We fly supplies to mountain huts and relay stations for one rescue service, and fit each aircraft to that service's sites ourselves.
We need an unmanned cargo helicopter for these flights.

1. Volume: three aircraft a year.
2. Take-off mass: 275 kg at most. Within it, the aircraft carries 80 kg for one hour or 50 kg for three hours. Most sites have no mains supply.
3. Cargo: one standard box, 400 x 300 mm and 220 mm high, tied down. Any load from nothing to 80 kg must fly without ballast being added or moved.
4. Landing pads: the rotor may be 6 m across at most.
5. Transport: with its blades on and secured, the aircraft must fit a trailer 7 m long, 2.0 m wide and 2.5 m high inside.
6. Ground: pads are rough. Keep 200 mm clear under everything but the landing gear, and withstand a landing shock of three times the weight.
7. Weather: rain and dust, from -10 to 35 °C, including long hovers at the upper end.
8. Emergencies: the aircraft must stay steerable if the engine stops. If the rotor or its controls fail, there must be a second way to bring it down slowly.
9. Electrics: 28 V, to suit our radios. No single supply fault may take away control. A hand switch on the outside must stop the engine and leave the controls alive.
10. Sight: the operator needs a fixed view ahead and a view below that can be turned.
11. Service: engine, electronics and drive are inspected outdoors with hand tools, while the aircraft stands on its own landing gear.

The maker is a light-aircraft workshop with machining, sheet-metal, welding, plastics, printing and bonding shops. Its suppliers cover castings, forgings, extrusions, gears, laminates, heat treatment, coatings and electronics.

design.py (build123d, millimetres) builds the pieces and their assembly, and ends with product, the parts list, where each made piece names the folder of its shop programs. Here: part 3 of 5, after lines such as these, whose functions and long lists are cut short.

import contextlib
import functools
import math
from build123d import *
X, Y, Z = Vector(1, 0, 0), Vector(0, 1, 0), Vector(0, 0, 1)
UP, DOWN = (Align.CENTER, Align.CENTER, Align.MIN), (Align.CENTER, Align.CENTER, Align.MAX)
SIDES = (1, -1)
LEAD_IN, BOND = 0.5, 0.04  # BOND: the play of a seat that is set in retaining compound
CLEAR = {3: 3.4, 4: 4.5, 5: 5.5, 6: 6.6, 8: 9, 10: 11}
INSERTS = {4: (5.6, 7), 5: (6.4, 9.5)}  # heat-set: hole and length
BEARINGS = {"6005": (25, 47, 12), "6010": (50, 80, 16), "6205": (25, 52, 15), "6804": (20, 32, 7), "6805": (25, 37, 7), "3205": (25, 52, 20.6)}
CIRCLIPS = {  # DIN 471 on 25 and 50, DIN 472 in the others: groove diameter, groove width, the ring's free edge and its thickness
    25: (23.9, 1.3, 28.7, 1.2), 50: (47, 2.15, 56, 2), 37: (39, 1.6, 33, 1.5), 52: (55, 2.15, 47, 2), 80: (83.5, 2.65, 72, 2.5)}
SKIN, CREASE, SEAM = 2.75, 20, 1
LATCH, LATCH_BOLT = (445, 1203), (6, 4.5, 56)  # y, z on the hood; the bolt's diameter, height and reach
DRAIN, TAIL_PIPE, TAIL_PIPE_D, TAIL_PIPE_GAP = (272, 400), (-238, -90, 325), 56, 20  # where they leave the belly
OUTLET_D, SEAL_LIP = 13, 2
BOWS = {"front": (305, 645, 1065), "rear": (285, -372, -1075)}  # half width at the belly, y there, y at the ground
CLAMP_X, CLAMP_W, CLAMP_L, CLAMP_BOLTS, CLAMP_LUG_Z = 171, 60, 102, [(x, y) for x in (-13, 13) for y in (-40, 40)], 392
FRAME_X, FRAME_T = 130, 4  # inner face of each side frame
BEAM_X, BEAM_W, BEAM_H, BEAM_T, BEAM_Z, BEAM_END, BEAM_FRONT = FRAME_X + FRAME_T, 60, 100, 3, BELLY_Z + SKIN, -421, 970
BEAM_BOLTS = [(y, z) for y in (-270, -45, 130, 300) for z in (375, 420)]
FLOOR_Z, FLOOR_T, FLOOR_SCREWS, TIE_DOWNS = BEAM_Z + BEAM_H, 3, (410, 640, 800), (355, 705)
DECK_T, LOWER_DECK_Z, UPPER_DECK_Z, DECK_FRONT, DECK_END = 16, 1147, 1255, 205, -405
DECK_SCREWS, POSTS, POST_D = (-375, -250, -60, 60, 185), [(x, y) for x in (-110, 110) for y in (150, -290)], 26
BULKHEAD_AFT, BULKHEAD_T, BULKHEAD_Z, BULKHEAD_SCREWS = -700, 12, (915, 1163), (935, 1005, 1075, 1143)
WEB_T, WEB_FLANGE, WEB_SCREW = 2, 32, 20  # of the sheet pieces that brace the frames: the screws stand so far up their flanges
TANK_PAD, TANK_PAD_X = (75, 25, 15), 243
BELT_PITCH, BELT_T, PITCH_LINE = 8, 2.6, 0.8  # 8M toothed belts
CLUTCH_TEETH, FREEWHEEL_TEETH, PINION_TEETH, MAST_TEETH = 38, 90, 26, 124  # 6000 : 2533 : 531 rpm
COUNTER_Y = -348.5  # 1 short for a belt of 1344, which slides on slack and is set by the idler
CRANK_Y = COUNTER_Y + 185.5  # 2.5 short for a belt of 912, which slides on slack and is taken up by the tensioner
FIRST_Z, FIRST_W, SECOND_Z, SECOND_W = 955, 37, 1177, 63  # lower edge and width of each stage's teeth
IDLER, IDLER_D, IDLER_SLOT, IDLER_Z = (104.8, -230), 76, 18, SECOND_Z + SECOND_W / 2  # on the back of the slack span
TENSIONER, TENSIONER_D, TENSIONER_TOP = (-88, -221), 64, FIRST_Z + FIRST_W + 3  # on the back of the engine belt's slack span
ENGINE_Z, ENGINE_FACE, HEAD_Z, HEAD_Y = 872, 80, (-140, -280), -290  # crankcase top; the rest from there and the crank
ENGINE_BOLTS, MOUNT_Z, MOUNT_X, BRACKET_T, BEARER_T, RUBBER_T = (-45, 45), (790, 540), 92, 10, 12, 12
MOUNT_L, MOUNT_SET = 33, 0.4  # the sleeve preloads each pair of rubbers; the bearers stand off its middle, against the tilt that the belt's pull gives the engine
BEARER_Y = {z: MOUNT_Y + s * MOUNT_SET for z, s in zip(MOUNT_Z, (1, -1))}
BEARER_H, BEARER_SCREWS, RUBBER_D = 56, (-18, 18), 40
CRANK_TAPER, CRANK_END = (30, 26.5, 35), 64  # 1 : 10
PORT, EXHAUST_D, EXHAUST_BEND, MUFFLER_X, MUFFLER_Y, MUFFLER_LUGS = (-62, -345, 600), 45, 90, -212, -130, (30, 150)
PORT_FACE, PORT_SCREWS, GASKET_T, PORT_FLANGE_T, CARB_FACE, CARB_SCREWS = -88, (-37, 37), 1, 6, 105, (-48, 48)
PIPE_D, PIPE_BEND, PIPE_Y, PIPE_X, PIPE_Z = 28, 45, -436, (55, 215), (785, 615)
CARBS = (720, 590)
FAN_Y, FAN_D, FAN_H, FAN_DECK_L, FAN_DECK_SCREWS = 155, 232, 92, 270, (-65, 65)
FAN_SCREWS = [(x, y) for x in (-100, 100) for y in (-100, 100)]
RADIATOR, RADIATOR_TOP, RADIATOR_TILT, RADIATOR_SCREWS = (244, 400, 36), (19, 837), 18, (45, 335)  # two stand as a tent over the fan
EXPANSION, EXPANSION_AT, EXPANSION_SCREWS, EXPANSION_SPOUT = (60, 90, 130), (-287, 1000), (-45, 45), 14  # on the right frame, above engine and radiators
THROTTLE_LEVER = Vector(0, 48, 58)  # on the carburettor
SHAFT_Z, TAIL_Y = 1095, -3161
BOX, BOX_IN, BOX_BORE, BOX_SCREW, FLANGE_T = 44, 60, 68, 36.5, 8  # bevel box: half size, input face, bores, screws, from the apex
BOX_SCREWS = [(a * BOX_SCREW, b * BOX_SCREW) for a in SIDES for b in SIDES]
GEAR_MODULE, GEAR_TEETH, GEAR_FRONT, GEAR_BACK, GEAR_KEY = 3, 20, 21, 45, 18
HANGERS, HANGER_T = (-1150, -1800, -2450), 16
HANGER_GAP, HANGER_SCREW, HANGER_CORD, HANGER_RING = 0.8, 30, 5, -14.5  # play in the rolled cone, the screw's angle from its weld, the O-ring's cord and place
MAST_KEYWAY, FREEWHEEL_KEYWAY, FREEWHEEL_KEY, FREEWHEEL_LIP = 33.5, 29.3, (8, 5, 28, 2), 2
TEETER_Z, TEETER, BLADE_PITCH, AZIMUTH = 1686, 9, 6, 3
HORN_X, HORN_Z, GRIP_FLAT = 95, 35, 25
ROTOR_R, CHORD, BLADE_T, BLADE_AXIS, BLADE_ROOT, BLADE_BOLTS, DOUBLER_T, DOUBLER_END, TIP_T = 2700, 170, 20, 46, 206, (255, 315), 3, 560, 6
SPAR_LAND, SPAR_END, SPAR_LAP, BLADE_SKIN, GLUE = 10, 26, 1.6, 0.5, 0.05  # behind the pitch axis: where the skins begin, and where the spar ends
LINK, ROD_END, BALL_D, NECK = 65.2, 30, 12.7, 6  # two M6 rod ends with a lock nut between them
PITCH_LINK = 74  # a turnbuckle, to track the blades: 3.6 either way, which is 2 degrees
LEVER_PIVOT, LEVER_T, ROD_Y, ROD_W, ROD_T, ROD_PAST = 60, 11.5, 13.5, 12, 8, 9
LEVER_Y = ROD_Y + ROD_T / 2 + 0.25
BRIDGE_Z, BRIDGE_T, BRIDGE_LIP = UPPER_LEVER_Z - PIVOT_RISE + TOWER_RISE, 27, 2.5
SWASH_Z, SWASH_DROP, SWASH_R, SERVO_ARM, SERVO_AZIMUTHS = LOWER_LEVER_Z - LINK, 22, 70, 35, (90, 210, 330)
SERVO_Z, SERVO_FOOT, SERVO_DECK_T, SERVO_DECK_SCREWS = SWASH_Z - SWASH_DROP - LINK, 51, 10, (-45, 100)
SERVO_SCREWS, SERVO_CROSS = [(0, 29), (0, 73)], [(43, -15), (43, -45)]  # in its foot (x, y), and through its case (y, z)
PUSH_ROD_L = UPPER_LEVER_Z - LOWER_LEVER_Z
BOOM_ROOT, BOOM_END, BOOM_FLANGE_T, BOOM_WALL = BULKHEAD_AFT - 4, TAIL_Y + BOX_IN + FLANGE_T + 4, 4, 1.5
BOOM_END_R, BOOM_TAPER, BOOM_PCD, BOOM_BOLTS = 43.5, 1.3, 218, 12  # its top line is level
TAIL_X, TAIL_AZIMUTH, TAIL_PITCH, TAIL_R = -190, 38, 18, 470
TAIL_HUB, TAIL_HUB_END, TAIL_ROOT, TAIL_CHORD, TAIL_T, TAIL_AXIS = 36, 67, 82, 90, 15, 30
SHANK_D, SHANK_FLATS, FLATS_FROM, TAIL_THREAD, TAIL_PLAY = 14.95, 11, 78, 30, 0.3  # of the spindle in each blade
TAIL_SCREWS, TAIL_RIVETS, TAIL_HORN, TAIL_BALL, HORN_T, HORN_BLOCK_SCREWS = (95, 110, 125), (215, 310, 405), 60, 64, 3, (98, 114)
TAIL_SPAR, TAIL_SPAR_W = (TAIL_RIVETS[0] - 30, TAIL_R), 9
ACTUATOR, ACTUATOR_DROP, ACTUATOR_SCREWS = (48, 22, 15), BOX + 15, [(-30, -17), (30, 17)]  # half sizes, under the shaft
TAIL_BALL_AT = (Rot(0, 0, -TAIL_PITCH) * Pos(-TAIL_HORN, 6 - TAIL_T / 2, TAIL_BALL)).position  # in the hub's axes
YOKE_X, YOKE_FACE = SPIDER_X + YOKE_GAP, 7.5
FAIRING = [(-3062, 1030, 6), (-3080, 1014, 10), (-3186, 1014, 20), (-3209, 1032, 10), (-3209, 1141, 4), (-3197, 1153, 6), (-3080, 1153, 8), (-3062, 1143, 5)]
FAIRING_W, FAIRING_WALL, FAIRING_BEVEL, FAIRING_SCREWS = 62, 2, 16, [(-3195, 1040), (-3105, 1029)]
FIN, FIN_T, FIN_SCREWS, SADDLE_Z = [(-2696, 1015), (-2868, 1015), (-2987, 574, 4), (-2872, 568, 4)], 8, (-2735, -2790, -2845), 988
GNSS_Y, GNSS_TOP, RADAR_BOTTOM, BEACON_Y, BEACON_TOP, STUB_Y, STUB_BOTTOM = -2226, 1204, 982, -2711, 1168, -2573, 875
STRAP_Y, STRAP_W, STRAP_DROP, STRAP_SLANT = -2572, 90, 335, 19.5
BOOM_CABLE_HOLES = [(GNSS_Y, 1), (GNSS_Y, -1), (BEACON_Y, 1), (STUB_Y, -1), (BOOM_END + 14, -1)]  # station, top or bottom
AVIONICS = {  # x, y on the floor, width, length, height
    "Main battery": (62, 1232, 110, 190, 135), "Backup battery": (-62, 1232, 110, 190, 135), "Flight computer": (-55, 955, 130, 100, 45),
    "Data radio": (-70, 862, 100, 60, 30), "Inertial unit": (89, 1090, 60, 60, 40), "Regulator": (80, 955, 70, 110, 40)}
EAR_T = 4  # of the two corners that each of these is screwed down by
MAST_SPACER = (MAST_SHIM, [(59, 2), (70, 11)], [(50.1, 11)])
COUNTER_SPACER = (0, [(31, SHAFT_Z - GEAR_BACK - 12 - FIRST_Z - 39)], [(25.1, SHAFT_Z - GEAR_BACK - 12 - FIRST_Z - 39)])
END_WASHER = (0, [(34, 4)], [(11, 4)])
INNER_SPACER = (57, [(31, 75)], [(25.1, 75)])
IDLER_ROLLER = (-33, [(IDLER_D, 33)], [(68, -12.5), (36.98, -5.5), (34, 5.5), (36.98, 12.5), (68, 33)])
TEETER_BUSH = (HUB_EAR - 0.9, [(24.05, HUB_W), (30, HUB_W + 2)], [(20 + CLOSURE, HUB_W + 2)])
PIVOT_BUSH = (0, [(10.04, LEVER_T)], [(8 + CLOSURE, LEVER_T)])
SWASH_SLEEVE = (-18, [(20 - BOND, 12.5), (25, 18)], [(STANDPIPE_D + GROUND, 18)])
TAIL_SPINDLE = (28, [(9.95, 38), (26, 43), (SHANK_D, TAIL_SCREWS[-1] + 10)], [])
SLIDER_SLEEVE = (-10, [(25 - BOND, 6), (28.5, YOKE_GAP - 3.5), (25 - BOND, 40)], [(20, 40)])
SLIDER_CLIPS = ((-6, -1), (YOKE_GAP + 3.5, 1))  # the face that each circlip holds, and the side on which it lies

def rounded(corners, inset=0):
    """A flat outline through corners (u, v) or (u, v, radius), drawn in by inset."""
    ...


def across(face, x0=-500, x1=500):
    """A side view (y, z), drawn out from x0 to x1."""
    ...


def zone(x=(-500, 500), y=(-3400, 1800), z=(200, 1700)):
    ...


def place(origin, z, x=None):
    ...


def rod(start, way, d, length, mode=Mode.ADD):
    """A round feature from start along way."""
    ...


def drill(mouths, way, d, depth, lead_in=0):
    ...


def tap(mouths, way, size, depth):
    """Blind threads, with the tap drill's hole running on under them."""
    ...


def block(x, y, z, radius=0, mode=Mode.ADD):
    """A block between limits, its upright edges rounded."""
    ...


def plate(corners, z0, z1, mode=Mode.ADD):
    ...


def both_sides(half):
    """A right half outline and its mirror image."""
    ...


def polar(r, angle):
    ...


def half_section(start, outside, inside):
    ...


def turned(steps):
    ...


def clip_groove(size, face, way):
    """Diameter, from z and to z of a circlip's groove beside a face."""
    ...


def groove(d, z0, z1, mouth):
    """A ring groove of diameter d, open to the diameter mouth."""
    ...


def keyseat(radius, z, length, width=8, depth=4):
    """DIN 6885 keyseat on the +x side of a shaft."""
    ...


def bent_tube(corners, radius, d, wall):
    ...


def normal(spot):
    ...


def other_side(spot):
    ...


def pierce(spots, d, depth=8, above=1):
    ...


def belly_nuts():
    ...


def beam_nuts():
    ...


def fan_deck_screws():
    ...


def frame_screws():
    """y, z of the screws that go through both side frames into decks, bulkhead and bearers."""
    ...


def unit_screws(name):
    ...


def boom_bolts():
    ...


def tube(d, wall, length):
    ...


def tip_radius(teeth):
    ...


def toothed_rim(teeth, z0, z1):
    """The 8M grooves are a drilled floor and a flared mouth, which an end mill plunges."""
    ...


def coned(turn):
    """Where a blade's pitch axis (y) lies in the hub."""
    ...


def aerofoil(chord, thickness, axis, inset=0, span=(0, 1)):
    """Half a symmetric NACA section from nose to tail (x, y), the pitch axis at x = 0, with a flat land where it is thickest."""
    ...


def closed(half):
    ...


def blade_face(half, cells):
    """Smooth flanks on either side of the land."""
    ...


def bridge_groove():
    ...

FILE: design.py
def make_steady_bridge():
    with BuildPart() as bridge:
        plate(both_sides([(24, 32, 30), (LEVER_PIVOT + 10, 12, 5), (LEVER_PIVOT + 10, -12, 5), (24, -32, 30)]), 0, BRIDGE_T)
        drill([(0, 0, BRIDGE_T)], -Z, 51.98, BRIDGE_T - BRIDGE_LIP, LEAD_IN)
        drill([(0, 0, 0)], Z, 44, BRIDGE_T)
        groove(*bridge_groove(), 50)
        for d, depth in ((11, 7), (CLEAR[6], BRIDGE_T)):
            drill([(s * LEVER_PIVOT, 0, BRIDGE_T) for s in SIDES], -Z, d, depth)
    return bridge.part


def make_pitch_lever():
    """Drawn flat, the boss for its link on top."""
    with BuildPart() as lever:
        plate([(-LEVER_PIVOT - 9, -9, 8.5), (0, -11, 100), (HORN_X + 8, -7, 6.5), (HORN_X + 8, 7, 6.5), (0, 11, 100), (-LEVER_PIVOT - 9, 9, 8.5)], 0, LEVER_T)
        rod((HORN_X, 0, LEVER_T), Z, 12, LEVER_Y - NECK)
        drill([(-LEVER_PIVOT, 0, 0), (0, 0, 0)], Z, 10, LEVER_T)
        drill([(HORN_X, 0, 0)], Z, 6, 30)
    return lever.part


def make_push_rod():
    with BuildPart() as push_rod:
        block((-ROD_W / 2, ROD_W / 2), (-ROD_T / 2, ROD_T / 2), (-ROD_PAST, PUSH_ROD_L + ROD_PAST))
        drill([(0, ROD_T / 2, z) for z in (0, PUSH_ROD_L)], -Y, 6, ROD_T)
    return push_rod.part


def make_scissor_eye():
    """Takes the place of one rod end, so that its link swings in one plane and keeps a ring in step."""
    with BuildPart() as eye:
        plate([(-8, -8, 7.5), (ROD_END, -6, 1), (ROD_END, 6, 1), (-8, 8, 7.5)], -LEVER_T / 2, LEVER_T / 2)
        drill([(0, 0, -LEVER_T / 2)], Z, 10, LEVER_T)
        tap([(ROD_END, 0, 0)], -X, 6, 14)
    return eye.part


def make_fixed_ring():
    low, arms = -SWASH_DROP - 6, []
    for a in SERVO_AZIMUTHS:
        arms += [(*polar(math.hypot(u, v), a + math.degrees(math.atan2(v, u))), r)
                 for u, v, r in ((34, -12, 10), (52, NECK, 9), (SWASH_R + 8, NECK, 1), (SWASH_R + 8, NECK + 21, 4), (36, NECK + 21, 9))]
    with BuildPart() as ring:
        plate(arms, low, low + 12)
        rod((0, 0, low + 12), Z, 57, -8 - low - 12)
        rod((0, 0, -8), Z, 50 - BOND, 21)
        groove(*clip_groove(50, 8, 1), 51)
        drill([(0, 0, 13)], -Z, 42 + BOND, 21, LEAD_IN)
        drill([(0, 0, 8)], -Z, 38, 8 - low)
        for a in SERVO_AZIMUTHS:
            tap([(Rot(0, 0, a) * Pos(SWASH_R, NECK, -SWASH_DROP)).position], Vector(*polar(1, a + 90)), 6, 14.5)
    return ring.part


def make_turning_ring():
    half = [(34, -44, 30), (54, NECK, 12), (HORN_X + 8, NECK, 1), (HORN_X + 8, NECK + 21, 4), (45, NECK + 25, 20), (14, 54, 30)]
    with BuildPart() as ring:
        plate([*half, *((-x, -y, r) for x, y, r in half)], -8, 11)
        rod((0, 0, -13.5), Z, 94, 24.5)
        drill([(0, 0, -13.5)], Z, 80 + BOND, 21.5, LEAD_IN)
        groove(*clip_groove(80, -8, -1), 78)
        drill([(0, 0, -8)], Z, 70, 19)
        for s in SIDES:
            tap([(s * HORN_X, s * NECK, 0)], Y * s, 6, 14.5)
    return ring.part


# ---------------------------------------------------------------- boom and tail
def boom_radius(y):
    return BOOM_END_R + (y - BOOM_END) * math.tan(math.radians(BOOM_TAPER))


def boom_axis(y):
    return SHAFT_Z + BOOM_END_R - boom_radius(y)


def boom_cone(offset_by, y0, y1):
    """The boom's outside, grown by offset_by, between two stations."""
    ends = [Vector(0, y, boom_axis(y)) for y in (y0 - 20, y1 + 20)]
    cone = Solid.make_cone(boom_radius(y0 - 20) + offset_by, boom_radius(y1 + 20) + offset_by, (ends[1] - ends[0]).length, Plane(ends[0], x_dir=-X, z_dir=ends[1] - ends[0]))
    return cone & zone(y=(y0, y1))


def hanger_spot(y):
    """Low on the boom's right side, clear of its weld."""
    (down, out), slope = polar(1, HANGER_SCREW), math.tan(math.radians(BOOM_TAPER))
    return place((boom_radius(y) * out, y, boom_axis(y) - boom_radius(y) * down), (out, -slope * (1 + down), -down))


def ring_place(y):
    """Where a hanger's O-ring lies, square to the boom's axis."""
    return place((0, y + HANGER_RING, boom_axis(y + HANGER_RING)), (0, *polar(1, -BOOM_TAPER)), X)


def ring_d(y):
    """The O-ring's bore: the boom squeezes its cord by a fifth."""
    return round(2 * (boom_radius(y + HANGER_RING) - BOOM_WALL - 0.8 * HANGER_CORD))


def make_tail_boom():
    with BuildPart() as boom:
        add(boom_cone(0, BOOM_END, BOOM_ROOT))
        add(boom_cone(-BOOM_WALL, BOOM_END - 1, BOOM_ROOT + 1), mode=Mode.SUBTRACT)
        for y, s in BOOM_CABLE_HOLES:
            drill([(0, y, boom_axis(y))], Z * s, 10, 120)
        pierce([hanger_spot(y) for y in HANGERS], 5)
    return boom.part


def make_boom_root_flange():
    with BuildPart() as flange:
        Cylinder(BOOM_PCD / 2 + 11, BOOM_FLANGE_T, align=UP)
        drill([(0, 0, 0)], Z, 2 * round(boom_radius(BOOM_ROOT) - 3), BOOM_FLANGE_T)
        drill([(*p, 0) for p in boom_bolts()], Z, CLEAR[6], BOOM_FLANGE_T)
    return flange.part


def make_boom_end_flange():
    with BuildPart() as flange:
        block((-BOX - 3, BOX + 3), (-BOX - 3, BOX + 3), (0, BOOM_FLANGE_T), 6)
        drill([(0, 0, 0)], Z, 58.4, BOOM_FLANGE_T)
        drill([(x, y, 0) for x, y in BOX_SCREWS], Z, CLEAR[5], BOOM_FLANGE_T)
    return flange.part


def hanger(y):
    with BuildPart() as disc:
        add(boom_cone(-BOOM_WALL - HANGER_GAP, y - HANGER_T / 2, y + HANGER_T / 2))
        add(boom_cone(-BOOM_WALL - 0.25, y - HANGER_T / 2, y + HANGER_T / 2) & Solid.make_cylinder(6, 10, Plane(hanger_spot(y)).offset(-10)))  # a pad for the screw
        rim, floor, w = round(boom_radius(y + HANGER_RING) - BOOM_WALL - HANGER_GAP - 0.2, 1), ring_d(y) / 2, 0.65 * HANGER_CORD
        section = [(floor - 3, -7), (rim, -7, 1.5), (rim, -w), (floor, -w), (floor, w), (rim, w), (rim, 10), (floor - 3, 10)]
        add(ring_place(y) * Solid.revolve(Plane.XZ * rounded(section), 360, Axis.Z))
        drill([(0, y + HANGER_T / 2, SHAFT_Z)], -Y, 32.3, 11.5, LEAD_IN)
        drill([(0, y + HANGER_T / 2, SHAFT_Z)], -Y, 28, HANGER_T)
        room = SHAFT_Z - 22 - (boom_axis(y) - boom_radius(y) + 10)
        drill([(0, y + HANGER_T / 2, SHAFT_Z - 22 - room / 2)], -Y, round(room), HANGER_T)
        pierce([hanger_spot(y)], INSERTS[4][0], 12)
    return disc.part


def make_front_hanger():
    return hanger(HANGERS[0])


def make_middle_hanger():
    return hanger(HANGERS[1])


def make_rear_hanger():
    return hanger(HANGERS[2])


def boom_mount(y, side, foot_d, top_d, top, pad, seat):
    """A round pedestal on a pad that is bonded to the boom."""
    axis, foot = boom_axis(y), boom_axis(y) + side * round(boom_radius(y) / 5)
    with BuildPart() as mount:
        with Locations(place((0, y, foot), Z * side, Y)):
            Cone(foot_d / 2, top_d / 2, abs(top - foot), align=UP)
        fillet(mount.faces().sort_by(Axis.Z)[-1 if side > 0 else 0].edges(), 4)
        add(boom_cone(1.5, y - 100, y + 100), mode=Mode.SUBTRACT)
        add((boom_cone(4, y - 100, y + 100) - boom_cone(0.1, y - 110, y + 110)) & Solid.make_cylinder(pad, 150, Plane((0, y, foot), x_dir=Y, z_dir=Z * side)))
        drill([(0, y, top)], Z * -side, seat, 10)
        drill([(0, y, top)], Z * -side, 10, 14)
        drill([(0, y, top - side * 14)], Z * -side, top_d - 12, abs(top - axis))
    return mount.part


def make_antenna_pedestal():
    return boom_mount(GNSS_Y, 1, 100, 92, GNSS_TOP, 56, 20.4)


def make_altimeter_pedestal():
    return boom_mount(GNSS_Y, -1, 114, 96, RADAR_BOTTOM + 8, 68, 20.4)


def make_beacon_pedestal():
    return boom_mount(BEACON_Y, 1, 70, 52, BEACON_TOP, 43, 20.4)


def make_aerial_stub():
    return boom_mount(STUB_Y, -1, 56, 42, STUB_BOTTOM, 33, 12.4)


def make_tail_fin():
    with BuildPart() as fin:  # drawn flat: x is the aircraft's y, y its z
        plate(FIN, -FIN_T / 2, FIN_T / 2)
        drill([(y, SADDLE_Z + 14, -FIN_T / 2) for y in FIN_SCREWS], Z, CLEAR[5], FIN_T)
    return fin.part


def make_fin_saddle():
    (y0, top), (y1, _) = FIN[:2]
    with BuildPart() as saddle_piece:
        add(across(rounded([(y0 + 22, 1060), (y0 - 5, SADDLE_Z, 4), (y1 - 12, SADDLE_Z, 4), (y1 - 4, 1060)]), -11, 11))
        add(boom_cone(3, y1 - 10, y0 + 14) & zone((-32, 32), z=(900, 1085)))
        add(boom_cone(0.1, y1 - 100, y0 + 100), mode=Mode.SUBTRACT)
        block((-FIN_T / 2 - 0.15, FIN_T / 2 + 0.15), (y1 - 8, y0 + 0.3), (SADDLE_Z, top + 0.3), mode=Mode.SUBTRACT)
        drill([(-11, y, SADDLE_Z + 14) for y in FIN_SCREWS], X, CLEAR[5], 22)
    return saddle_piece.part


def fairing_half(side):
    w, bevel, (low, high), rear = FAIRING_W, FAIRING_BEVEL, (FAIRING[1][1], FAIRING[-2][1]), FAIRING[3][0]

    def body(inset):
        section = rounded(both_sides([(w - bevel, high + 1, 6), (w, high - bevel, 6), (w, low + bevel, 6), (w - bevel, low - 1, 6)]), inset)
        plan = rounded(both_sides([(w + 1, BOOM_END + 60), (w + 1, rear - 1, 14)]), inset)
        return across(rounded(FAIRING, inset)) & Solid.extrude(Plane.XZ.offset(3000) * section, Y * -300) & Solid.extrude(Pos(0, 0, 1000) * plan, Z * 200)

    with BuildPart() as half:
        add(body(0) - body(FAIRING_WALL))
        for y, z in FAIRING_SCREWS:
            add(body(1) & Solid.make_cylinder(7, 2 * w, Plane((-w, y, z), z_dir=X)))
        add(body(1) & zone(y=(TAIL_Y + 48, TAIL_Y + 52)))  # a rib that bears on the box
        block((-BOX - 16, BOX + 16), (TAIL_Y, TAIL_Y + 56), (SHAFT_Z - BOX, SHAFT_Z + BOX), mode=Mode.SUBTRACT)
        add(boom_cone(0.1, BOOM_END, BOOM_END + 60), mode=Mode.SUBTRACT)
        drill([(0, TAIL_Y + 56, SHAFT_Z - BOX - 8)], -Y, 10, 12)
        split(bisect_by=Plane.YZ, keep=Keep.TOP if side > 0 else Keep.BOTTOM)
        if side > 0:
            drill([(0, *p) for p in FAIRING_SCREWS], X, CLEAR[4], w)
            drill([(8, *p) for p in FAIRING_SCREWS], X, 9, w)
        else:
            drill([(0, *p) for p in FAIRING_SCREWS], -X, INSERTS[4][0], 11)
            drill([(-w, TAIL_Y, SHAFT_Z)], X, 60, 6)
            drill([(-w, TAIL_Y, SHAFT_Z - ACTUATOR_DROP)], X, 12, 6)
    return half.part


def make_right_tail_fairing():
    return fairing_half(1)


def make_left_tail_fairing():
    return fairing_half(-1)


def make_tail_hub():
    """The blades lie along z, the shaft along y."""
    h = TAIL_HUB / 2
    with BuildPart() as hub:
        block((-h, h), (-h, h), (-TAIL_HUB_END, TAIL_HUB_END), 2)
        drill([(0, h, 0)], -Y, 16.03, TAIL_HUB)
        drill([(-h, 0, 0)], X, 6.1, TAIL_HUB)
        drill([(0, 0, TAIL_HUB_END)], -Z, 10, 2 * TAIL_HUB_END)
        for s in SIDES:
            for d, depth in ((TAIL_THREAD, 14), (28.5, TAIL_HUB_END - TAIL_SPINDLE[1][0][1] + TAIL_PLAY)):
                drill([(0, 0, s * TAIL_HUB_END)], Z * -s, d, depth)
    return hub.part


def tail_section():
    return aerofoil(TAIL_CHORD, TAIL_T, TAIL_AXIS), [closed(aerofoil(TAIL_CHORD, TAIL_T, TAIL_AXIS, 1.3, span)[::7]) for span in ((0.06, 0.232), (0.435, 0.87))]


def shank_section(play):
    with BuildSketch(mode=Mode.PRIVATE) as shank:
        Circle((SHANK_D + play) / 2)
        Rectangle(2 * SHANK_D, SHANK_FLATS + play, mode=Mode.INTERSECT)
    return shank.sketch.face()


def make_tail_blade():
    with BuildPart() as blade:
        add(Solid.extrude(Pos(0, 0, TAIL_ROOT) * (blade_face(*tail_section()) - shank_section(0.1)).face(), Z * (TAIL_R - TAIL_ROOT)))
        drill([(0, TAIL_T, z) for z in TAIL_SCREWS], -Y, 5.1, 2 * TAIL_T)
        drill([(0, TAIL_T, z) for z in TAIL_RIVETS], -Y, 3.1, 2 * TAIL_T)
    return blade.part


def make_tail_spar():
    with BuildPart() as spar:
        block((-TAIL_SPAR_W / 2, TAIL_SPAR_W / 2), (-SHANK_FLATS / 2, SHANK_FLATS / 2), TAIL_SPAR)
        drill([(0, 6, z) for z in TAIL_RIVETS], -Y, 3.1, 12)
    return spar.part


def make_tail_spindle():
    with BuildPart() as spindle:
        revolve(half_section(*TAIL_SPINDLE), Axis.Z)
        for s in SIDES:
            block((-SHANK_D, SHANK_D), sorted((s * SHANK_FLATS / 2, s * SHANK_D)), (FLATS_FROM, TAIL_R), mode=Mode.SUBTRACT)
        drill([(0, 6, z) for z in TAIL_SCREWS], -Y, 5.1, 12)
    return spindle.part


def make_tail_horn():
    """Drawn flat: x toward the trailing edge, y along the span."""
    with BuildPart() as horn:
        plate([(9, TAIL_ROOT + 1, 2), (9, TAIL_SCREWS[-1] + 10, 2), (-40, TAIL_SCREWS[-1] + 6, 60), (-TAIL_HORN - 8, HORN_BLOCK_SCREWS[1] + 8, 3), (-TAIL_HORN - 8, TAIL_ROOT + 1, 2)], 0, HORN_T)
        drill([(0, y, 0) for y in TAIL_SCREWS], Z, CLEAR[5], HORN_T)
        drill([(-TAIL_HORN, y, 0) for y in HORN_BLOCK_SCREWS], Z, CLEAR[4], HORN_T)
    return horn.part


def make_horn_block():
    with BuildPart() as piece:
        block((-6, 6), (-6, 6), (TAIL_BALL + NECK, HORN_BLOCK_SCREWS[1] + 7))
        tap([(0, 0, TAIL_BALL + NECK)], Z, 6, 14.5)
        drill([(0, 6, z) for z in HORN_BLOCK_SCREWS], -Y, 4, 12)
    return piece.part


def make_pitch_spider():
    """Drawn flat: x is the hub's, y the hub's -z."""
    c, s = TAIL_BALL_AT.X, TAIL_BALL - NECK
    half = [(-24, 2, 14), (c + 6, 26 - s, 12), (c - 8, 21 - s, 3), (c - 8, -s, 1), (c + 10, -s, 6), (4, -24, 14)]
    with BuildPart() as spider:
        plate([*half, *((-x, -y, r) for x, y, r in half)], -6, 6)
        drill([(0, 0, 6)], -Z, 25, 12, LEAD_IN)
        for k in SIDES:
            tap([(k * c, -k * s, 0)], Y * k, 6, 14.5)
    return spider.part

def make_pitch_yoke():
    """Drawn flat: x is the aircraft's y, y its z."""
    with BuildPart() as yoke:
        plate(both_sides([(31.5, 25, 24), (8, -ACTUATOR_DROP - 9, 8)]), -6, YOKE_FACE)
        drill([(0, 0, YOKE_FACE)], -Z, 37 + BOND, YOKE_FACE + 3.5, LEAD_IN)
        groove(*clip_groove(37, 3.5, 1), 36)
        drill([(0, 0, YOKE_FACE)], -Z, 32, YOKE_FACE + 6)
        drill([(0, -ACTUATOR_DROP, YOKE_FACE)], -Z, CLEAR[6], YOKE_FACE + 6)
    return yoke.part


def make_mast_spacer():
    return turned(MAST_SPACER)


def make_countershaft_spacer():
    return turned(COUNTER_SPACER)


def make_end_washer():
    return turned(END_WASHER)


def make_inner_spacer():
    return turned(INNER_SPACER)


def make_teeter_bush():
    return turned(TEETER_BUSH)


def make_idler_roller():
    return turned(IDLER_ROLLER)


def make_pivot_bush():
    return turned(PIVOT_BUSH)


def make_swash_sleeve():
    return turned(SWASH_SLEEVE)


def make_slider_sleeve():
    with BuildPart() as sleeve:
        revolve(half_section(*SLIDER_SLEEVE), Axis.Z)
        for face, way in SLIDER_CLIPS:
            groove(*clip_groove(25, face, way), 26)
    return sleeve.part


# ---------------------------------------------------------------- bought parts
FLATS, WASHERS = {4: 7, 5: 8, 6: 10, 8: 13, 12: 18}, {6: (12, 2.8, 1.6), 8: (16, 3.8, 1.6), 10: (20, 4.75, 2)}
NUTS = {"ISO10511": {4: (3.2, 5), 5: (4.7, 6.2), 6: (5.2, 7), 8: (6.8, 9.2), 12: (10.8, 14.4)}, "ISO4032": {6: (5.2, 5.2)}, "ISO4035": {6: (3, 3)}}


@functools.cache
def standard(name):
    """Screws, nuts, washers, pins and rivets, by their designation."""
    kind, size = name.split()
    d, length = (*map(float, size.lstrip("M").split("x")), 0)[:2]
    with BuildPart() as part:
        if kind in ("ISO4762", "ISO7380", "ISO4017", "ISO4026", "ROD", "RIVET"):
            rod((0, 0, 0), -Z, d, length)
        if kind == "ISO4762":
            rod((0, 0, 0), Z, {4: 7, 5: 8.5, 6: 10, 8: 13, 10: 16, 12: 18}[d], d)
        if kind in ("ISO7380", "RIVET"):
            r, h = (0.95 * d, 0.55 * d) if kind == "ISO7380" else (0.875 * d, 0.6 * d)
            head = Solid.revolve(Plane.XZ * rounded([(0, 0), (r, 0), (r * 0.8, h * 0.8, r * 0.5), (r * 0.3, h), (0, h)]), 360, Axis.Z)
            add([head, Pos(0, 0, -length) * Rot(180, 0, 0) * head] if kind == "RIVET" else head)
        if kind in ("ISO4762", "ISO7380"):
            top = d if kind == "ISO4762" else 0.55 * d
            plate([polar(d * (0.46 if kind == "ISO4762" else 0.26), 60 * k) for k in range(6)], top * 0.45, top, Mode.SUBTRACT)
        if kind == "ISO4017" or kind in NUTS:
            low, high = NUTS[kind][d] if kind in NUTS else (0.63 * d, 0)
            plate([polar(FLATS[d] / math.sqrt(3), 60 * k) for k in range(6)], 0, low)
            if high > low:
                rod((0, 0, low), Z, 0.94 * FLATS[d], high - low)
        if kind == "ISO7089":
            add(tube(*WASHERS[d]))
        if kind == "CLINCH":
            rod((0, 0, 0), Z, *{4: (7.9, 2), 5: (8.7, 2), 6: (11, 4)}[d])
            rod((0, 0, 0), -Z, {4: 5.4, 5: 6.4, 6: 8.7}[d], 0.9)
        if kind in ("STANDOFF", "ISO2338"):
            rod((0, 0, 0), Z, 4.2 if kind == "STANDOFF" else d, length)
        if kind in (*NUTS, "CLINCH", "STANDOFF"):
            drill([(0, 0, -1)], Z, d, 30)
    return part.part


@functools.cache
def make_ring(bearing, outer):
    """A sealed ball bearing's inner ring, or its outer ring with balls and seals; the balls are drawn as one ring."""
    d, big, width = BEARINGS[bearing]
    race = d + 0.32 * (big - d)
    with BuildPart() as ring:
        add(tube(big, (big - race - 0.5) / 2, width) if outer else tube(race, (race - d) / 2, width))
        with Locations((0, 0, width / 2)):
            Torus((d + big) / 4, 0.15 * (big - d) + 0.03 * (not outer), mode=Mode.ADD if outer else Mode.SUBTRACT)
    return ring.part


def make_circlip(size):
    seat, _, edge, thickness = CIRCLIPS[size]
    with BuildPart() as ring:  # its lugs are left off
        revolve(Plane.XZ * rounded([(seat / 2, 0), (edge / 2, 0), (edge / 2, thickness), (seat / 2, thickness)]), Axis.Z, 335)
    return ring.part


def make_spring_pin(d, wall, length):
    with BuildPart() as pin:  # drawn nearly closed, as it sits; free, it is a tenth larger
        add(tube(d + 0.04, wall, length))
        block((0, d), (-wall / 4, wall / 4), (0, length), mode=Mode.SUBTRACT)
    return pin.part


def make_key(width, height, length):
    with BuildPart() as key:
        with BuildSketch(Plane.YZ):
            SlotOverall(length, width, rotation=90)
        extrude(amount=height)
    return key.part


def keyway(bore, z0, z1):
    block((0, bore / 2 + 3.3), (-4, 4), (z0, z1), mode=Mode.SUBTRACT)


def make_mitre_gear():
    """Module 3, 20 teeth, 20 degrees; the cone's apex is the origin."""
    m, pitch_r, corners = GEAR_MODULE, GEAR_MODULE * GEAR_TEETH / 2, []
    back = pitch_r * math.sqrt(2)
    involute = lambda r: math.tan(a := math.acos(min(back * math.cos(math.radians(20)) / r, 1))) - a
    flank_points = []
    for rise in (-1.25 * m, -0.6 * m, 0, 0.5 * m, m):
        half = ((math.pi * m / 2 - 0.15) / (2 * back) + involute(back) - involute(back + rise)) * math.sqrt(2)
        flank_points.append(((back + rise) / (back - rise), math.degrees(half)))
    for k in range(GEAR_TEETH):
        corners += [(r, 360 * k / GEAR_TEETH - a) for r, a in flank_points] + [(r, 360 * k / GEAR_TEETH + a) for r, a in flank_points[::-1]]
    with BuildPart() as gear:
        add(Solid.make_loft([Wire.make_polygon([(*polar(r * z, a), z) for r, a in corners]) for z in (17, 36)], ruled=True))
        revolve(Plane.XZ * rounded([(0, GEAR_FRONT), (40 - GEAR_FRONT, GEAR_FRONT), (22.5, 17.5), (34, 26), (26, 34), (0, 34)]), Axis.Z, mode=Mode.INTERSECT)
        rod((0, 0, 33), Z, 42, GEAR_BACK - 33.3)
        rod((0, 0, 33), Z, 31, GEAR_BACK - 33)
        drill([(0, 0, 0)], Z, 25, 50)
        keyway(25, 0, 50)
    return gear.part


def flanged_teeth(teeth, z0, width):
    add(toothed_rim(teeth, z0, z0 + width))
    for z in (z0 - 1.5, z0 + width):
        rod((0, 0, z), Z, 2 * tip_radius(teeth) + 9, 1.5)


def make_pinion_pulley():
    low, high = SHAFT_Z + 57 - SECOND_Z, UPPER_DECK_Z - 2 - SECOND_Z
    with BuildPart() as wheel:
        flanged_teeth(PINION_TEETH, 0, SECOND_W)
        rod((0, 0, low), Z, 32, high - low)
        drill([(0, 0, low)], Z, 25, high - low)
        keyway(25, low, high)
    return wheel.part


def crank_taper(mode=Mode.ADD):
    large, small, length = CRANK_TAPER
    with Locations((0, 0, CRANK_END)):
        Cone(large / 2, small / 2, length, align=DOWN, mode=mode)


def make_clutch():
    with BuildPart() as clutch:
        revolve(Plane.XZ * rounded([(0, 14), (58, 14, 2), (58, 24), (65, 24, 2), (65, 68, 8), (30, 74), (30, FIRST_Z - ENGINE_Z), (0, FIRST_Z - ENGINE_Z)]), Axis.Z)
        flanged_teeth(CLUTCH_TEETH, FIRST_Z - ENGINE_Z, FIRST_W)
        drill([(0, 0, 14)], Z, CRANK_TAPER[0] + 0.4, CRANK_END - CRANK_TAPER[2] - 14)
        crank_taper(Mode.SUBTRACT)
        drill([(0, 0, CRANK_END)], Z, CRANK_TAPER[1], 2)
        drill([(0, 0, CRANK_END)], Z, 13, 80)
    return clutch.part


def make_freewheel():
    with BuildPart() as freewheel:
        rod((0, 0, 0), Z, 52, FIRST_W - FREEWHEEL_LIP)
        add(keyseat(26, (FIRST_W - FREEWHEEL_LIP) / 2, FREEWHEEL_KEY[2], FREEWHEEL_KEY[0], FREEWHEEL_KEY[3]), mode=Mode.SUBTRACT)
        rod((0, 0, -1), Z, 34, FIRST_W + 3)
        drill([(0, 0, -1)], Z, 25, 45)
        keyway(25, -1, 45)
    return freewheel.part


def belt_line(wheels, grow):
    """Anticlockwise round wheels (centre, radius), so far out from their tips; a negative radius presses on the belt's back."""
    circles, spans = [(Vector(*centre), r + grow) for centre, r in wheels], []
    for (a, r), (b, next_r) in zip(circles, circles[1:] + circles[:1]):
        out = Vector(*polar(1, math.degrees(math.atan2((b - a).Y, (b - a).X) - math.acos((r - next_r) / (b - a).length))))
        spans.append(Edge.make_line(a + out * r, b + out * next_r))
    return Wire([edge for span, after in zip(spans, spans[1:] + spans[:1]) for edge in (span, Edge.make_tangent_arc(span @ 1, span % 1, after @ 0))])


def make_belt(wheels, width):
    with BuildPart() as belt:  # its teeth are left off
        add(Solid.extrude(Face(belt_line(wheels, BELT_T), [belt_line(wheels, 0.02)]), Z * width))
    return belt.part


def main_wheels():
    return [((0, 0), tip_radius(MAST_TEETH)), ((0, COUNTER_Y), tip_radius(PINION_TEETH)), (IDLER, -IDLER_D / 2 - BELT_T - 0.02)]


def engine_wheels():
    return [((0, COUNTER_Y), tip_radius(FREEWHEEL_TEETH)), ((0, CRANK_Y), tip_radius(CLUTCH_TEETH)), (TENSIONER, -TENSIONER_D / 2 - BELT_T - 0.02)]


def engine_bolts():
    return [(x, ENGINE_FACE, z - ENGINE_Z) for z in MOUNT_Z for x in ENGINE_BOLTS]


def engine_threads():
    return ([thread(10, p, -Y, 20) for p in engine_bolts()] + [thread(6, (CARB_FACE, u, z - ENGINE_Z), -X, 15) for z in CARBS for u in CARB_SCREWS]
            + [thread(8, (PORT_FACE, PORT[1] - CRANK_Y, PORT[2] - ENGINE_Z + u), X, 18) for u in PORT_SCREWS])


def make_engine():
    """Two cylinders in line, standing on end, the heads aft."""
    with BuildPart() as engine:
        rod((0, 0, 0), -Z, 150, 385)
        rod((0, 0, -385), -Z, 200, 62)  # flywheel, generator and ignition
        block((-68, 68), (0, ENGINE_FACE), (-365, -45), 6)
        rod((-82, -50, -385), Z, 64, 150)  # starter
        block((-72, 72), (HEAD_Y + 35, -40), (-350, -65), 22)
        for z in HEAD_Z:
            rod((0, HEAD_Y + 40, z), -Y, 176, 36)
            for k in range(8):
                u, v = polar(66, 45 * k + 22.5)
                rod((u, HEAD_Y + 4, z + v), -Y, 17, 9)  # head nuts
            rod((0, HEAD_Y + 4, z), -Y, 84, 6)
            for x in (-18, 18):
                rod((x, HEAD_Y, z), -Y, 20, 30)  # plug caps
        for z in PIPE_Z:
            rod((0, PIPE_Y - CRANK_Y, z - ENGINE_Z), X, 40, 92)
            drill([(92, PIPE_Y - CRANK_Y, z - ENGINE_Z)], -X, PIPE_D, 92 - PIPE_X[0])
        for z in CARBS:
            rod((60, 0, z - ENGINE_Z), X, 56, CARB_FACE - 60)
            block((CARB_FACE - 18, CARB_FACE), (-56, 56), (z - ENGINE_Z - 12, z - ENGINE_Z + 12))
            drill([(CARB_FACE, 0, z - ENGINE_Z)], -X, 42, 20)
            drill([(CARB_FACE, u, z - ENGINE_Z) for u in CARB_SCREWS], -X, 6, 15)
        port = Vector(0, PORT[1] - CRANK_Y, PORT[2] - ENGINE_Z)
        block((PORT_FACE, 0), (port.Y - 31, port.Y + 31), (port.Z - 49, port.Z + 49), 4)
        drill([port + X * PORT_FACE], X, EXHAUST_D, PORT[0] - PORT_FACE)
        drill([port + X * PORT_FACE + Z * u for u in PORT_SCREWS], X, 8, 18)
        drill([(0, 0, 0)], -Z, 30.1, 60)
        drill(engine_bolts(), -Y, 10, 20)
    return engine.part


def make_crankshaft():
    with BuildPart() as crank:
        rod((0, 0, -60), Z, CRANK_TAPER[0], 60 + CRANK_END - CRANK_TAPER[2])
        crank_taper()
        drill([(0, 0, CRANK_END)], -Z, 12, 28)
    return crank.part


def make_carburettor():
    with BuildPart() as carburettor:
        revolve(Plane.XZ * rounded([(0, -20), (21, -20), (21, 0), (26, 0), (26, 85), (42, 85, 3), (42, 98), (39, 98), (26, 175, 4), (0, 175)]), Axis.Z)
        block((-24, 24), (-50, 0), (36, 80), 8)  # float bowl
        rod((0, 0, 58), Y, 34, 48)
        plate(both_sides([(10, 30, 20), (58, 9, 8), (58, -9, 8), (10, -30, 20)]), 0, 8)
        drill([(u, 0, 0) for u in CARB_SCREWS], Z, CLEAR[6], 8)
        drill([THROTTLE_LEVER], -Y, 8.05, 20)
    return carburettor.part


def make_throttle_lever():
    with BuildPart() as arm:
        rod(THROTTLE_LEVER - Y * 20, Y, 8, 21)
        add(Solid.extrude(Pos(THROTTLE_LEVER + Y * 0.5) * (Plane.XZ * rounded([(-8, -8, 7), (8, -8, 7), (4, SERVO_ARM + 4, 3), (-4, SERVO_ARM + 4, 3)])), Y * 3))
    return arm.part


def make_muffler():
    """Drawn to the outside of its heat shield and of the tail pipe's sleeve."""
    x, y, z = Vector(TAIL_PIPE) - Vector(MUFFLER_X, MUFFLER_Y, PORT[2])
    with BuildPart() as muffler:
        revolve(Plane.XY * rounded([(0, 0), (30, 0), (30, 25), (72, 150, 60), (72, 460, 25), (0, 460)]), Axis.Y)
        add(bent_tube([(0, 380, -30), (0, 380, -105), (x, y, -105), (x, y, z)], 50, TAIL_PIPE_D, 12))
        for lug in MUFFLER_LUGS:
            rod((0, lug - MUFFLER_Y, 0), X, 20, -BEAM_X - MUFFLER_X)
        drill([(-BEAM_X - MUFFLER_X, lug - MUFFLER_Y, 0) for lug in MUFFLER_LUGS], -X, 6, 18)
        drill([(0, 0, 0)], Y, EXHAUST_D, 20)
    return muffler.part


def make_radiator():
    w, length, t = RADIATOR
    with BuildPart() as radiator:  # the foam strips that seal its edges are left off
        block((-w / 2, w / 2), (0, length), (-t / 2, t / 2), 6)
        for u in RADIATOR_SCREWS:
            rod((-FRAME_X, u, 0), X, 22, 2 * FRAME_X)
            for s in SIDES:
                drill([(s * FRAME_X, u, 0)], X * -s, 6, 18)
    return radiator.part


def make_expansion_tank():
    """The cooling circuit is filled and bled through its cap."""
    w, length, height = EXPANSION
    with BuildPart() as tank:
        block((0, w), (-length / 2, length / 2), (-height / 2, height / 2), 12)
        fillet(tank.faces().filter_by(Axis.Z).edges(), 8)
        rod((w / 2, 0, height / 2), Z, 42, 22)
        rod((w / 2, 0, -height / 2), -Z, 8, EXPANSION_SPOUT)
        drill([(0, 0, u) for u in EXPANSION_SCREWS], X, 6, 14)
    return tank.part


def make_fan():
    """Duct, motor, vanes and guard; the impeller inside is left out."""
    with BuildPart() as fan:
        rod((0, 0, 0), -Z, FAN_D + 10, FAN_H)
        block((-110, 110), (-110, 110), (-10, 0), 10)
        drill([(0, 0, 0)], -Z, FAN_D, FAN_H)
        rod((0, 0, -8), -Z, 90, FAN_H - 8)
        for k in range(3):
            with Locations(Pos(0, 0, -FAN_H) * Rot(0, 0, 60 * k)):
                Box(FAN_D + 4, 3, 30, align=UP)
        for d in range(112, FAN_D - 10, 20):
            add(Pos(0, 0, -FAN_H) * tube(d, 2, 3))
        drill([(*p, 0) for p in FAN_SCREWS], -Z, 5, 10)
    return fan.part


def make_tank_pad():
    with BuildPart() as pad:
        Box(*TANK_PAD, align=UP)
    return pad.part


def make_o_ring(y):
    with BuildPart() as ring:
        Torus((ring_d(y) + HANGER_CORD) / 2, HANGER_CORD / 2)
    return ring.part


def make_hood_latch():
    d, height, reach = LATCH_BOLT
    with BuildPart() as latch:  # drawn shut, in one piece
        block((-11, 11), (-23, 23), (0, 2 * height), 4)
        fillet(latch.faces().sort_by(Axis.Z)[-1].edges(), 2)
        rod((0, 0, height), Y, d, reach)
        block((-6, 6), (2, 10), (height, 2 * height + 4), 2)
    return latch.part


def make_isolator():
    """One of a mount's two rubbers at its free size, on its half of the 12 mm steel sleeve."""
    with BuildPart() as rubber:
        rod((0, 0, 0), Z, RUBBER_D, RUBBER_T)
        rod((0, 0, 0), -Z, 20, MOUNT_L / 2 - RUBBER_T)
        drill([(0, 0, RUBBER_T)], -Z, 9.5, 20)
    return rubber.part


def make_unit(w, length, height, holes, d=6):
    """A boxed unit with holes underneath and a round plug socket on top."""
    with BuildPart() as unit:
        block((-w / 2, w / 2), (-length / 2, length / 2), (0, height), 5)
        chamfer(unit.faces().sort_by(Axis.Z)[-1].edges(), 2)
        rod((0, 0, height), Z, 18, 8)
        drill([(*p, 0) for p in holes], Z, d, 14)
    return unit.part


def make_avionics(name):
    x, y, w, length, height = AVIONICS[name]
    with BuildPart() as unit:
        add(make_unit(w, length, height, [(u - x, v - y) for u, v in unit_screws(name)], CLEAR[4]))
        drill([(s * (w / 2 - 4), s * (length / 2 - 4), EAR_T) for s in SIDES], Z, 38, height)
    return unit.part


def make_servo():
    with BuildPart() as case:
        add(across(rounded([(21, -SERVO_FOOT, 2), (81, -SERVO_FOOT, 2), (81, 16, 4), (21, 16, 4)]), -15, 15))
        drill([(0, 21, 0)], Y, 10.05, 14)
        drill([(x, y, -SERVO_FOOT) for x, y in SERVO_SCREWS], Z, 4, 12)
        drill([(-15, y, z) for y, z in SERVO_CROSS], X, CLEAR[4], 30)
    return case.part


def make_servo_arm():
    with BuildPart() as arm:
        add(Solid.extrude(Plane.XZ.offset(-NECK) * rounded([(-9, -9, 8), (SERVO_ARM + 6.5, -6.5, 6), (SERVO_ARM + 6.5, 6.5, 6), (-9, 9, 8)]), Y * 11))
        rod((0, NECK, 0), Y, 10, 35 - NECK)
        drill([(SERVO_ARM, NECK, 0)], Y, 6, 11)
    return arm.part


def make_actuator():
    x, y, z = ACTUATOR
    with BuildPart() as case:
        block((-x, x), (-y, y), (-z, z), 3)
        drill([(-x, 0, 0)], X, 10.05, 62)
        drill([(*p, -z) for p in ACTUATOR_SCREWS], Z, CLEAR[4], 2 * z)
        drill([(*p, -z) for p in ACTUATOR_SCREWS], Z, 7.6, 4)
    return case.part


def make_actuator_rod():
    with BuildPart() as ram:
        rod((YOKE_X + YOKE_FACE, 0, 0), X, 10, 87 - YOKE_FACE)
        rod((YOKE_X + YOKE_FACE, 0, 0), -X, 6, 15 + YOKE_FACE)
    return ram.part


def make_rod_end():
    """DIN ISO 12240-4, series K, M6 female."""
    with BuildPart() as housing:
        Cylinder(10, 6.75)
        block((8, 13), (-3, 3), (-3, 3))
        rod((12.5, 0, 0), X, 9, ROD_END - 12.5)
        rod((ROD_END - 5, 0, 0), X, 11.5, 5)
        Sphere(BALL_D / 2 + 0.02, mode=Mode.SUBTRACT)
        drill([(ROD_END, 0, 0)], -X, 6, 14)
    return housing.part


def make_rod_end_ball():
    with BuildPart() as ball:  # the ball, 9 wide, is drawn in one with its two spacer cones
        Sphere(BALL_D / 2)
        block((-9, 9), (-9, 9), (-NECK, NECK), mode=Mode.INTERSECT)
        Cylinder(4.3, 2 * NECK)
        drill([(0, 0, -NECK)], Z, 6.05, 2 * NECK)
    return ball.part


def make_turnbuckle():
    with BuildPart() as stud:
        Cylinder(3, PITCH_LINK - 2 * ROD_END + 24)
        plate([polar(FLATS[5] / math.sqrt(3), 60 * k) for k in range(6)], -2, 2)
    return stud.part


def make_swash_seat():
    with BuildPart() as seat:
        Cylinder(21, 16)
        Sphere(17.78, mode=Mode.SUBTRACT)
    return seat.part


def make_swash_ball():
    with BuildPart() as ball:
        Sphere(17.75)
        Cylinder(20, 25, mode=Mode.INTERSECT)
        drill([(0, 0, -13)], Z, 20, 26)
    return ball.part


def make_pivot_screw():
    with BuildPart() as screw:
        rod((0, 0, 0), Z, 13, 5.5)
        rod((0, 0, 0), -Z, 7.95, 12)
        rod((0, 0, -12), -Z, 6, 7.5)
        plate([polar(2.3, 60 * k) for k in range(6)], 2.5, 5.5, Mode.SUBTRACT)
    return screw.part


def make_plug(steps, bore=0):
    """A bought fitting of round steps (diameter, from z, to z)."""
    with BuildPart() as plug:
        for d, z0, z1 in steps:
            rod((0, 0, z0), Z, d, z1 - z0)
        if bore:
            drill([(0, 0, -50)], Z, bore, 100)
    return plug.part


def make_seal(hole, spigot):
    """A rubber bush as it is sold: hole and spigot squeeze its wall by a fifth."""
    more = (hole - spigot) / 8
    return make_plug([(hole + 8, 0, SEAL_LIP), (hole + more, -6, 0)], spigot - more)


def make_loom_clip():
    with BuildPart() as clip:
        band = rounded([(-7, 0), (48, 0, 8), (48, 42, 8), (8, 42, 8), (8, 1.5, 2), (-7, 1.5)]) - rounded([(9.5, 1.5, 3), (46.5, 1.5, 6.5), (46.5, 40.5, 6.5), (9.5, 40.5, 6.5)])
        add(Solid.extrude(Plane.XZ.offset(-6) * band.face(), Y * -12))
        drill([(0, 0, 0)], Z, CLEAR[5], 2)
    return clip.part


def make_dome(d, height, edge, spigot=20):
    with BuildPart() as dome:
        revolve(Plane.XZ * rounded([(0, -8), (spigot / 2, -8), (spigot / 2, 0), (d / 2, 0), (d / 2, height, edge), (0, height)]), Axis.Z)
    return dome.part


def make_insert(size):
    d, length = INSERTS[size]
    return tube(d, (d - size) / 2, length)


def make_anchor_nut():
    with BuildPart() as nut:
        block((-5.5, 5.5), (-15, 15), (0, 1.2), 4)
        rod((0, 0, 0), Z, 8, 6)
        drill([(0, 0, 0)], Z, 4, 6)
    return nut.part


def make_tank_insert():
    with BuildPart() as insert:
        add(make_plug([(20, 0, 2), (13, -20, 0)]))
        drill([(0, 0, 2)], -Z, 8, 18)
    return insert.part


def make_tie_down():
    with BuildPart() as eye:  # DIN 580 M8, with the long shank
        add(make_plug([(20, 0, 6), (8, -20, 0)]))
        with Locations(Pos(0, 0, 18) * Rot(0, 90, 0)):
            Torus(14, 4)
    return eye.part


def make_parachute():
    with BuildPart() as pack:
        revolve(Plane.XZ * rounded([(36, 0), (150, 0, 10), (178, -70, 15), (232, -76, 20), (238, 46, 30), (0, 63), (0, 36), (36, 36)]), Axis.Z)
    return pack.part


def make_turret_base():
    with BuildPart() as base:
        rod((0, 0, 66), Z, 60, 14)
        drill([(x, 0, 80) for x in (-22, 22)], -Z, 4, 11)
        drill([(0, 0, 66)], Z, 24.05, 10)
    return base.part


def make_turret_ball():
    """Its lens looks 55 degrees down."""
    look = Vector(0, *polar(1, -55))
    with BuildPart() as ball:
        Sphere(64)
        block((-58, 58), (-70, 70), (-70, 70), mode=Mode.INTERSECT)
        split(bisect_by=Plane(look * 56, z_dir=-look))
        rod((0, 0, 40), Z, 56, 25.8)
        rod((0, 0, 65), Z, 24, 11)
        drill([look * 56], -look, 44, 3)
    return ball.part


def make_tie_strap():
    """Webbing that hangs over the rear blade and down both sides of the boom; its ends are drawn open."""
    land, drop = BLADE_T / 2 + 0.05, Vector(*polar(STRAP_DROP, STRAP_SLANT - 90))
    nose, tail = Vector(-BLADE_AXIS - 7, land), Vector(CHORD - BLADE_AXIS + 2, 2.5)
    line = [tuple(nose + drop * 1.1)[:2], (nose.X, nose.Y, 9), (SPAR_LAND + 6, land, 100), (tail.X, tail.Y, 3), tuple(tail + drop * 1.1)[:2]]
    with BuildPart() as strap:
        add(Solid.extrude(Plane.XZ.offset(STRAP_Y + STRAP_W / 2) * (rounded(line, -1.5) - rounded(line)).face(), Y * STRAP_W))
        split(bisect_by=Plane.XY.offset(drop.Y))
    return strap.part


FASTENERS = {
    "M5 clinch nut": "CLINCH M5", "Beam bolt": "ISO4762 M6x16", "M4 nut": "ISO10511 M4", "M5 nut": "ISO10511 M5", "M6 nut": "ISO10511 M6",
    "M8 nut": "ISO10511 M8", "M12 nut": "ISO10511 M12", "M6 washer": "ISO7089 M6", "M10 washer": "ISO7089 M10",
    "Floor clinch nut": "CLINCH M4", "Frame screw": "ISO4762 M6x16", "Unit screw": "ISO4762 M6x16", "Servo bolt": "ISO4762 M4x40",
    "Servo screw": "ISO4762 M4x20", "Tank screw": "ISO4762 M8x70", "Engine bolt": "ISO4762 M10x25", "Mount bolt": "ISO4762 M8x45",
    "Set screw": "ISO4026 M4x4", "Link stud": "ROD M6x30", "Link nut": "ISO4032 M6", "Rod end screw": "ISO4762 M6x25", "Cap screw": "ISO4762 M5x20",
    "Drive pin": "ISO2338 6x30", "Shaft screw": "ISO4762 M10x20", "Deck screw": "ISO4762 M5x35", "Post screw": "ISO4762 M10x35",
    "Tower screw": "ISO4762 M8x25", "Bracket screw": "ISO4762 M6x16", "Coupling bolt": "ISO4017 M6x40", "Boom screw": "ISO4762 M6x16",
    "Gearbox screw": "ISO4762 M5x25", "Fairing screw": "ISO4762 M4x16", "Tail hub bolt": "ISO4017 M6x45", "Blade rivet": "RIVET 3x15",
    "Horn block screw": "ISO7380 M4x12", "Tail blade screw": "ISO7380 M5x25", "Fin screw": "ISO7380 M5x30", "Board standoff": "STANDOFF M3x12",
    "Board screw": "ISO7380 M3x6", "Avionics screw": "ISO7380 M4x10", "Hanger screw": "ISO7380 M4x8",
    "Pod screw": "ISO7380 M5x10", "Grease plug": "ISO7380 M6x8", "Gear screw": "ISO7380 M5x12", "Floor screw": "ISO7380 M5x12",
    "Belly screw": "ISO7380 M5x12", "Cowl bracket screw": "ISO4762 M6x45", "Panel screw": "ISO7380 M4x10", "Hood screw": "ISO7380 M4x12",
    "Clamp bolt": "ISO4762 M6x60", "Carburettor screw": "ISO4762 M6x20", "Exhaust screw": "ISO4762 M8x20",
    "Actuator screw": "ISO4762 M4x35", "Camera bracket screw": "ISO7380 M5x16", "Turret screw": "ISO7380 M4x16", "Horn screw": "ISO4762 M6x30",
    "Pin screw": "ISO4762 M5x60", "Stop screw": "ISO4762 M5x12", "Bridge screw": "ISO4762 M6x30",
    "Dog screw": "ISO4026 M4x6", "Clutch bolt": "ISO4762 M12x80", "Tensioner bolt": "ISO4762 M10x60", "Nut pin": "ISO2338 4x50", "Lock nut": "ISO4035 M6",
    "M6 clinch nut": "CLINCH M6", "Web screw": "ISO7380 M5x10", "Tray screw": "ISO7380 M5x35", "Trim screw": "ISO4762 M6x60", "Lug screw": "ISO7380 M4x20",
}


# ---------------------------------------------------------------- where everything goes, in the order of assembly
# Screws in tapped metal are set with threadlocker, and those that turn with a rotor are wire-locked too; neither is drawn
# Keys are tight in P9 keyseats and the drive pins are m6 in H7; "press" says so, though they are drawn size on size
HEAD = Rot(0, 0, AZIMUTH)
HUB = HEAD * Pos(0, 0, TEETER_Z) * Rot(TEETER, 0, 0)
BLADES = {name: HUB * coned(turn) * Rot(0, BLADE_PITCH, 0) for name, turn in (("front", 0), ("rear", 180))}
LEVERS = {"front": HEAD * Rot(0, 0, 180), "rear": HEAD}
FRONT_BOX, TAIL_BOX = place((0, COUNTER_Y, SHAFT_Z), Z, -Y), place((0, TAIL_Y, SHAFT_Z), X, Y)
TAIL_HUB_AT = place((TAIL_X, TAIL_Y, SHAFT_Z), (0, *polar(1, 180 - TAIL_AZIMUTH)), (0, *polar(1, 270 - TAIL_AZIMUTH)))
PHASE = TAIL_AZIMUTH % (360 / GEAR_TEETH)  # how far the shafts stand past a whole tooth
HALF_TOOTH = (Rot(0, PHASE - 180 / GEAR_TEETH, 0) * Pos(X)).position
PLACES, BODIES, JOINS, JOINTS, LOOPS, STEPS = {}, {"frame": []}, [], [], [], [[]]


def copy(name, spot, body="frame"):
    PLACES.setdefault(name, []).append(spot)
    BODIES.setdefault(body, []).append(label := f"{name}-{len(PLACES[name])}")
    return label


def put(copies, way, travel):
    """A list for the way is a path of several moves."""
    STEPS[-1].append({"put": copies, **({"path": way} if isinstance(way, list) else {"from": way, "travel": travel})})
    return copies[0]


def fit(name, spot, body="frame", way=None, travel=60, **joins):
    """One copy, brought in along its own z unless a way is given, and joined by the word given to those copies."""
    label = put([copy(name, spot, body)], way or normal(spot), travel)
    JOINS.extend([label, other, how] for how, others in joins.items() for other in ([others] if isinstance(others, str) else others))
    return label


def screws(name, spots, body="frame", travel=12, **joins):
    """Screws come in by their own length, nuts and washers by travel."""
    length = FASTENERS.get(name, "x10").partition("x")[2]
    return [fit(name, spot, body, travel=float(length) + 4 if length else travel, **joins) for spot in spots]


def row(points, way, frame=Location()):
    return [frame * place(p, way) for p in points]


def bearing(size, spot, inner, outer, shaft=None, housing=None, way=None, travel=40, how="press", seat="press"):
    rings = [copy(f"Bearing {size} inner ring", spot, inner), copy(f"Bearing {size} outer ring", spot, outer)]
    JOINS.extend(join for join in ([rings[0], shaft, how], [rings[1], housing, seat]) if join[1])
    put(rings, way or normal(spot), travel)
    return rings


def circlip(size, frame, face, way, body, holder, travel=14):
    fit(f"Circlip {size}", frame * place((0, 0, face), Z * way), body, travel=travel, snap=holder)


@contextlib.contextmanager
def group(name, way, travel):
    STEPS.append([])
    yield
    steps = STEPS.pop()
    STEPS[-1].append({"group": name, "steps": steps})
    put(["@" + name], way, travel)


def with_inserts(name, spots, way, travel=60, size=4, under=SKIN, **joins):
    """A printed piece, which gets its threads before it goes in."""
    with group(name.lower(), way, travel):
        piece = fit(name, Location(), **joins)
        for spot in spots:
            fit(f"M{size} insert", spot * Pos(0, 0, -under - 0.1 - INSERTS[size][1]), travel=14, press=piece)  # knurled, and melted in


def on_side(s, spots):
    return [spot if s > 0 else other_side(spot) for spot in spots]


def joint(name, on, moves, at, axis, kind="hinge", span=None, **more):
    JOINTS.append({"name": name, "type": kind, "on": on, "moves": moves, "at": at, "axis": axis, **({"range": span} if span else {}), **more})


def point(frame, *p):
    return (frame * Pos(*p)).position


def way_of(frame, v):
    return point(frame, *v) - frame.position


def link(name, first, second, scissor=False, way=None, turnbuckle=False):
    """Two ends (body, ball's centre, side from which its screw comes) joined by rod ends; a scissor link is hinged at the first."""
    along, later = (second[1] - first[1]).normalized(), []
    with group(name, way or first[2], 30):
        for k, (body, centre, side) in enumerate((first, second)):
            u = along * (1 - 2 * k)
            seat = place(centre, side - u * side.dot(u), u)
            if scissor and not k:
                fit("Pivot bush", seat * Pos(0, 0, -LEVER_T / 2), name, travel=15, press=fit("Scissor eye", seat, name))
            else:
                end = "Left rod end" if turnbuckle and k else "Rod end"
                put([copy(end, seat, name), copy(end + " ball", place(centre, side), body)], -u, 20)
            later.append(("Pivot screw" if scissor and not k else "Rod end screw", place(centre + side * NECK, side), body))
            if turnbuckle and not k:
                fit("Lock nut", place(centre + along * ROD_END, along), name, travel=10)
                fit("Turnbuckle", place(centre + along * PITCH_LINK / 2, along), name, travel=20)
                fit("Left lock nut", place(second[1] - along * ROD_END, -along), name, along, 20)
            elif not k:
                fit("Link stud", place(centre + along * (LINK / 2 + 15), along), name, travel=20)
                fit("Link nut", place(centre + along * ROD_END, along), name, travel=25)
    for screw, spot, body in later:
        fit(screw, spot, body, way if isinstance(way, list) else None, 28)
    joint(name, first[0], name, first[1], first[2] if scissor else along, "hinge" if scissor else "ball")
    LOOPS.append({"between": [name, second[0]], "at": second[1], "axis": along, "type": "ball"})


def servo(name, spot, span, way=None):
    pair = [copy("Servo", spot), copy("Servo arm", spot, name)]
    put(pair, way or normal(spot), 40)
    joint(name, "frame", name, spot.position, way_of(spot, Y), span=span)
    return name, point(spot, SERVO_ARM, 0, 0), way_of(spot, -Y)


def side_plane(x):
    return place((x, 0, 0), X, Y)


def flange_nuts(piece, spots):
    for s in SIDES:
        screws("M5 clinch nut", row([(s * (FRAME_X - WEB_T), y, z) for y, z in spots], X * -s), press=piece)


def airframe():
    for s, hand in zip(SIDES, ("Right", "Left")):
        with group(hand.lower() + " side", X * s, 60) if s < 0 else contextlib.nullcontext():
            beam = fit(hand + " beam", Location())
            screws("M5 clinch nut", row([(s * x, y, BEAM_Z + BEAM_T) for x, y in belly_nuts()], Z) + row([(s * x, y, FLOOR_Z - BEAM_T) for x, y in beam_nuts()], -Z), press=beam)
            screws("M6 clinch nut", row([(s * CLAMP_X + x, bow[1] + y, BEAM_Z + BEAM_T) for bow in BOWS.values() for x, y in CLAMP_BOLTS], Z), press=beam)
            fit("Side frame", side_plane(FRAME_X if s > 0 else -BEAM_X), way=X * -s)
            screws("Beam bolt", row([(s * FRAME_X, y, z) for y, z in BEAM_BOLTS], X * -s))
            screws("M6 nut", row([(s * (BEAM_X + BEAM_T), y, z) for y, z in BEAM_BOLTS], X * s))
        if s > 0:
            for z in MOUNT_Z:
                fit("Engine bearer", place((0, BEARER_Y[z], z), Y, X), way=-X)
            with group("controls", -X, 60):
                controls()
            fit("Boom bulkhead", place((0, BULKHEAD_AFT + BULKHEAD_T, boom_axis(BOOM_ROOT)), -Y, X), way=-X)
            with group("fan", -X, 60):
                spot = Pos(0, FAN_Y, FLOOR_Z)
                flange_nuts(fit("Fan deck", spot), fan_deck_screws())
                fit("Fan", spot, way=-Z, travel=20)
                screws("Web screw", row([(*p, WEB_T) for p in FAN_SCREWS], Z, spot))
        screws("Frame screw", row([(s * BEAM_X, y, z) for y, z in frame_screws()[len(DECK_SCREWS):]], X * s))
        screws("Web screw", row([(s * BEAM_X, y, z) for y, z in fan_deck_screws()], X * s))
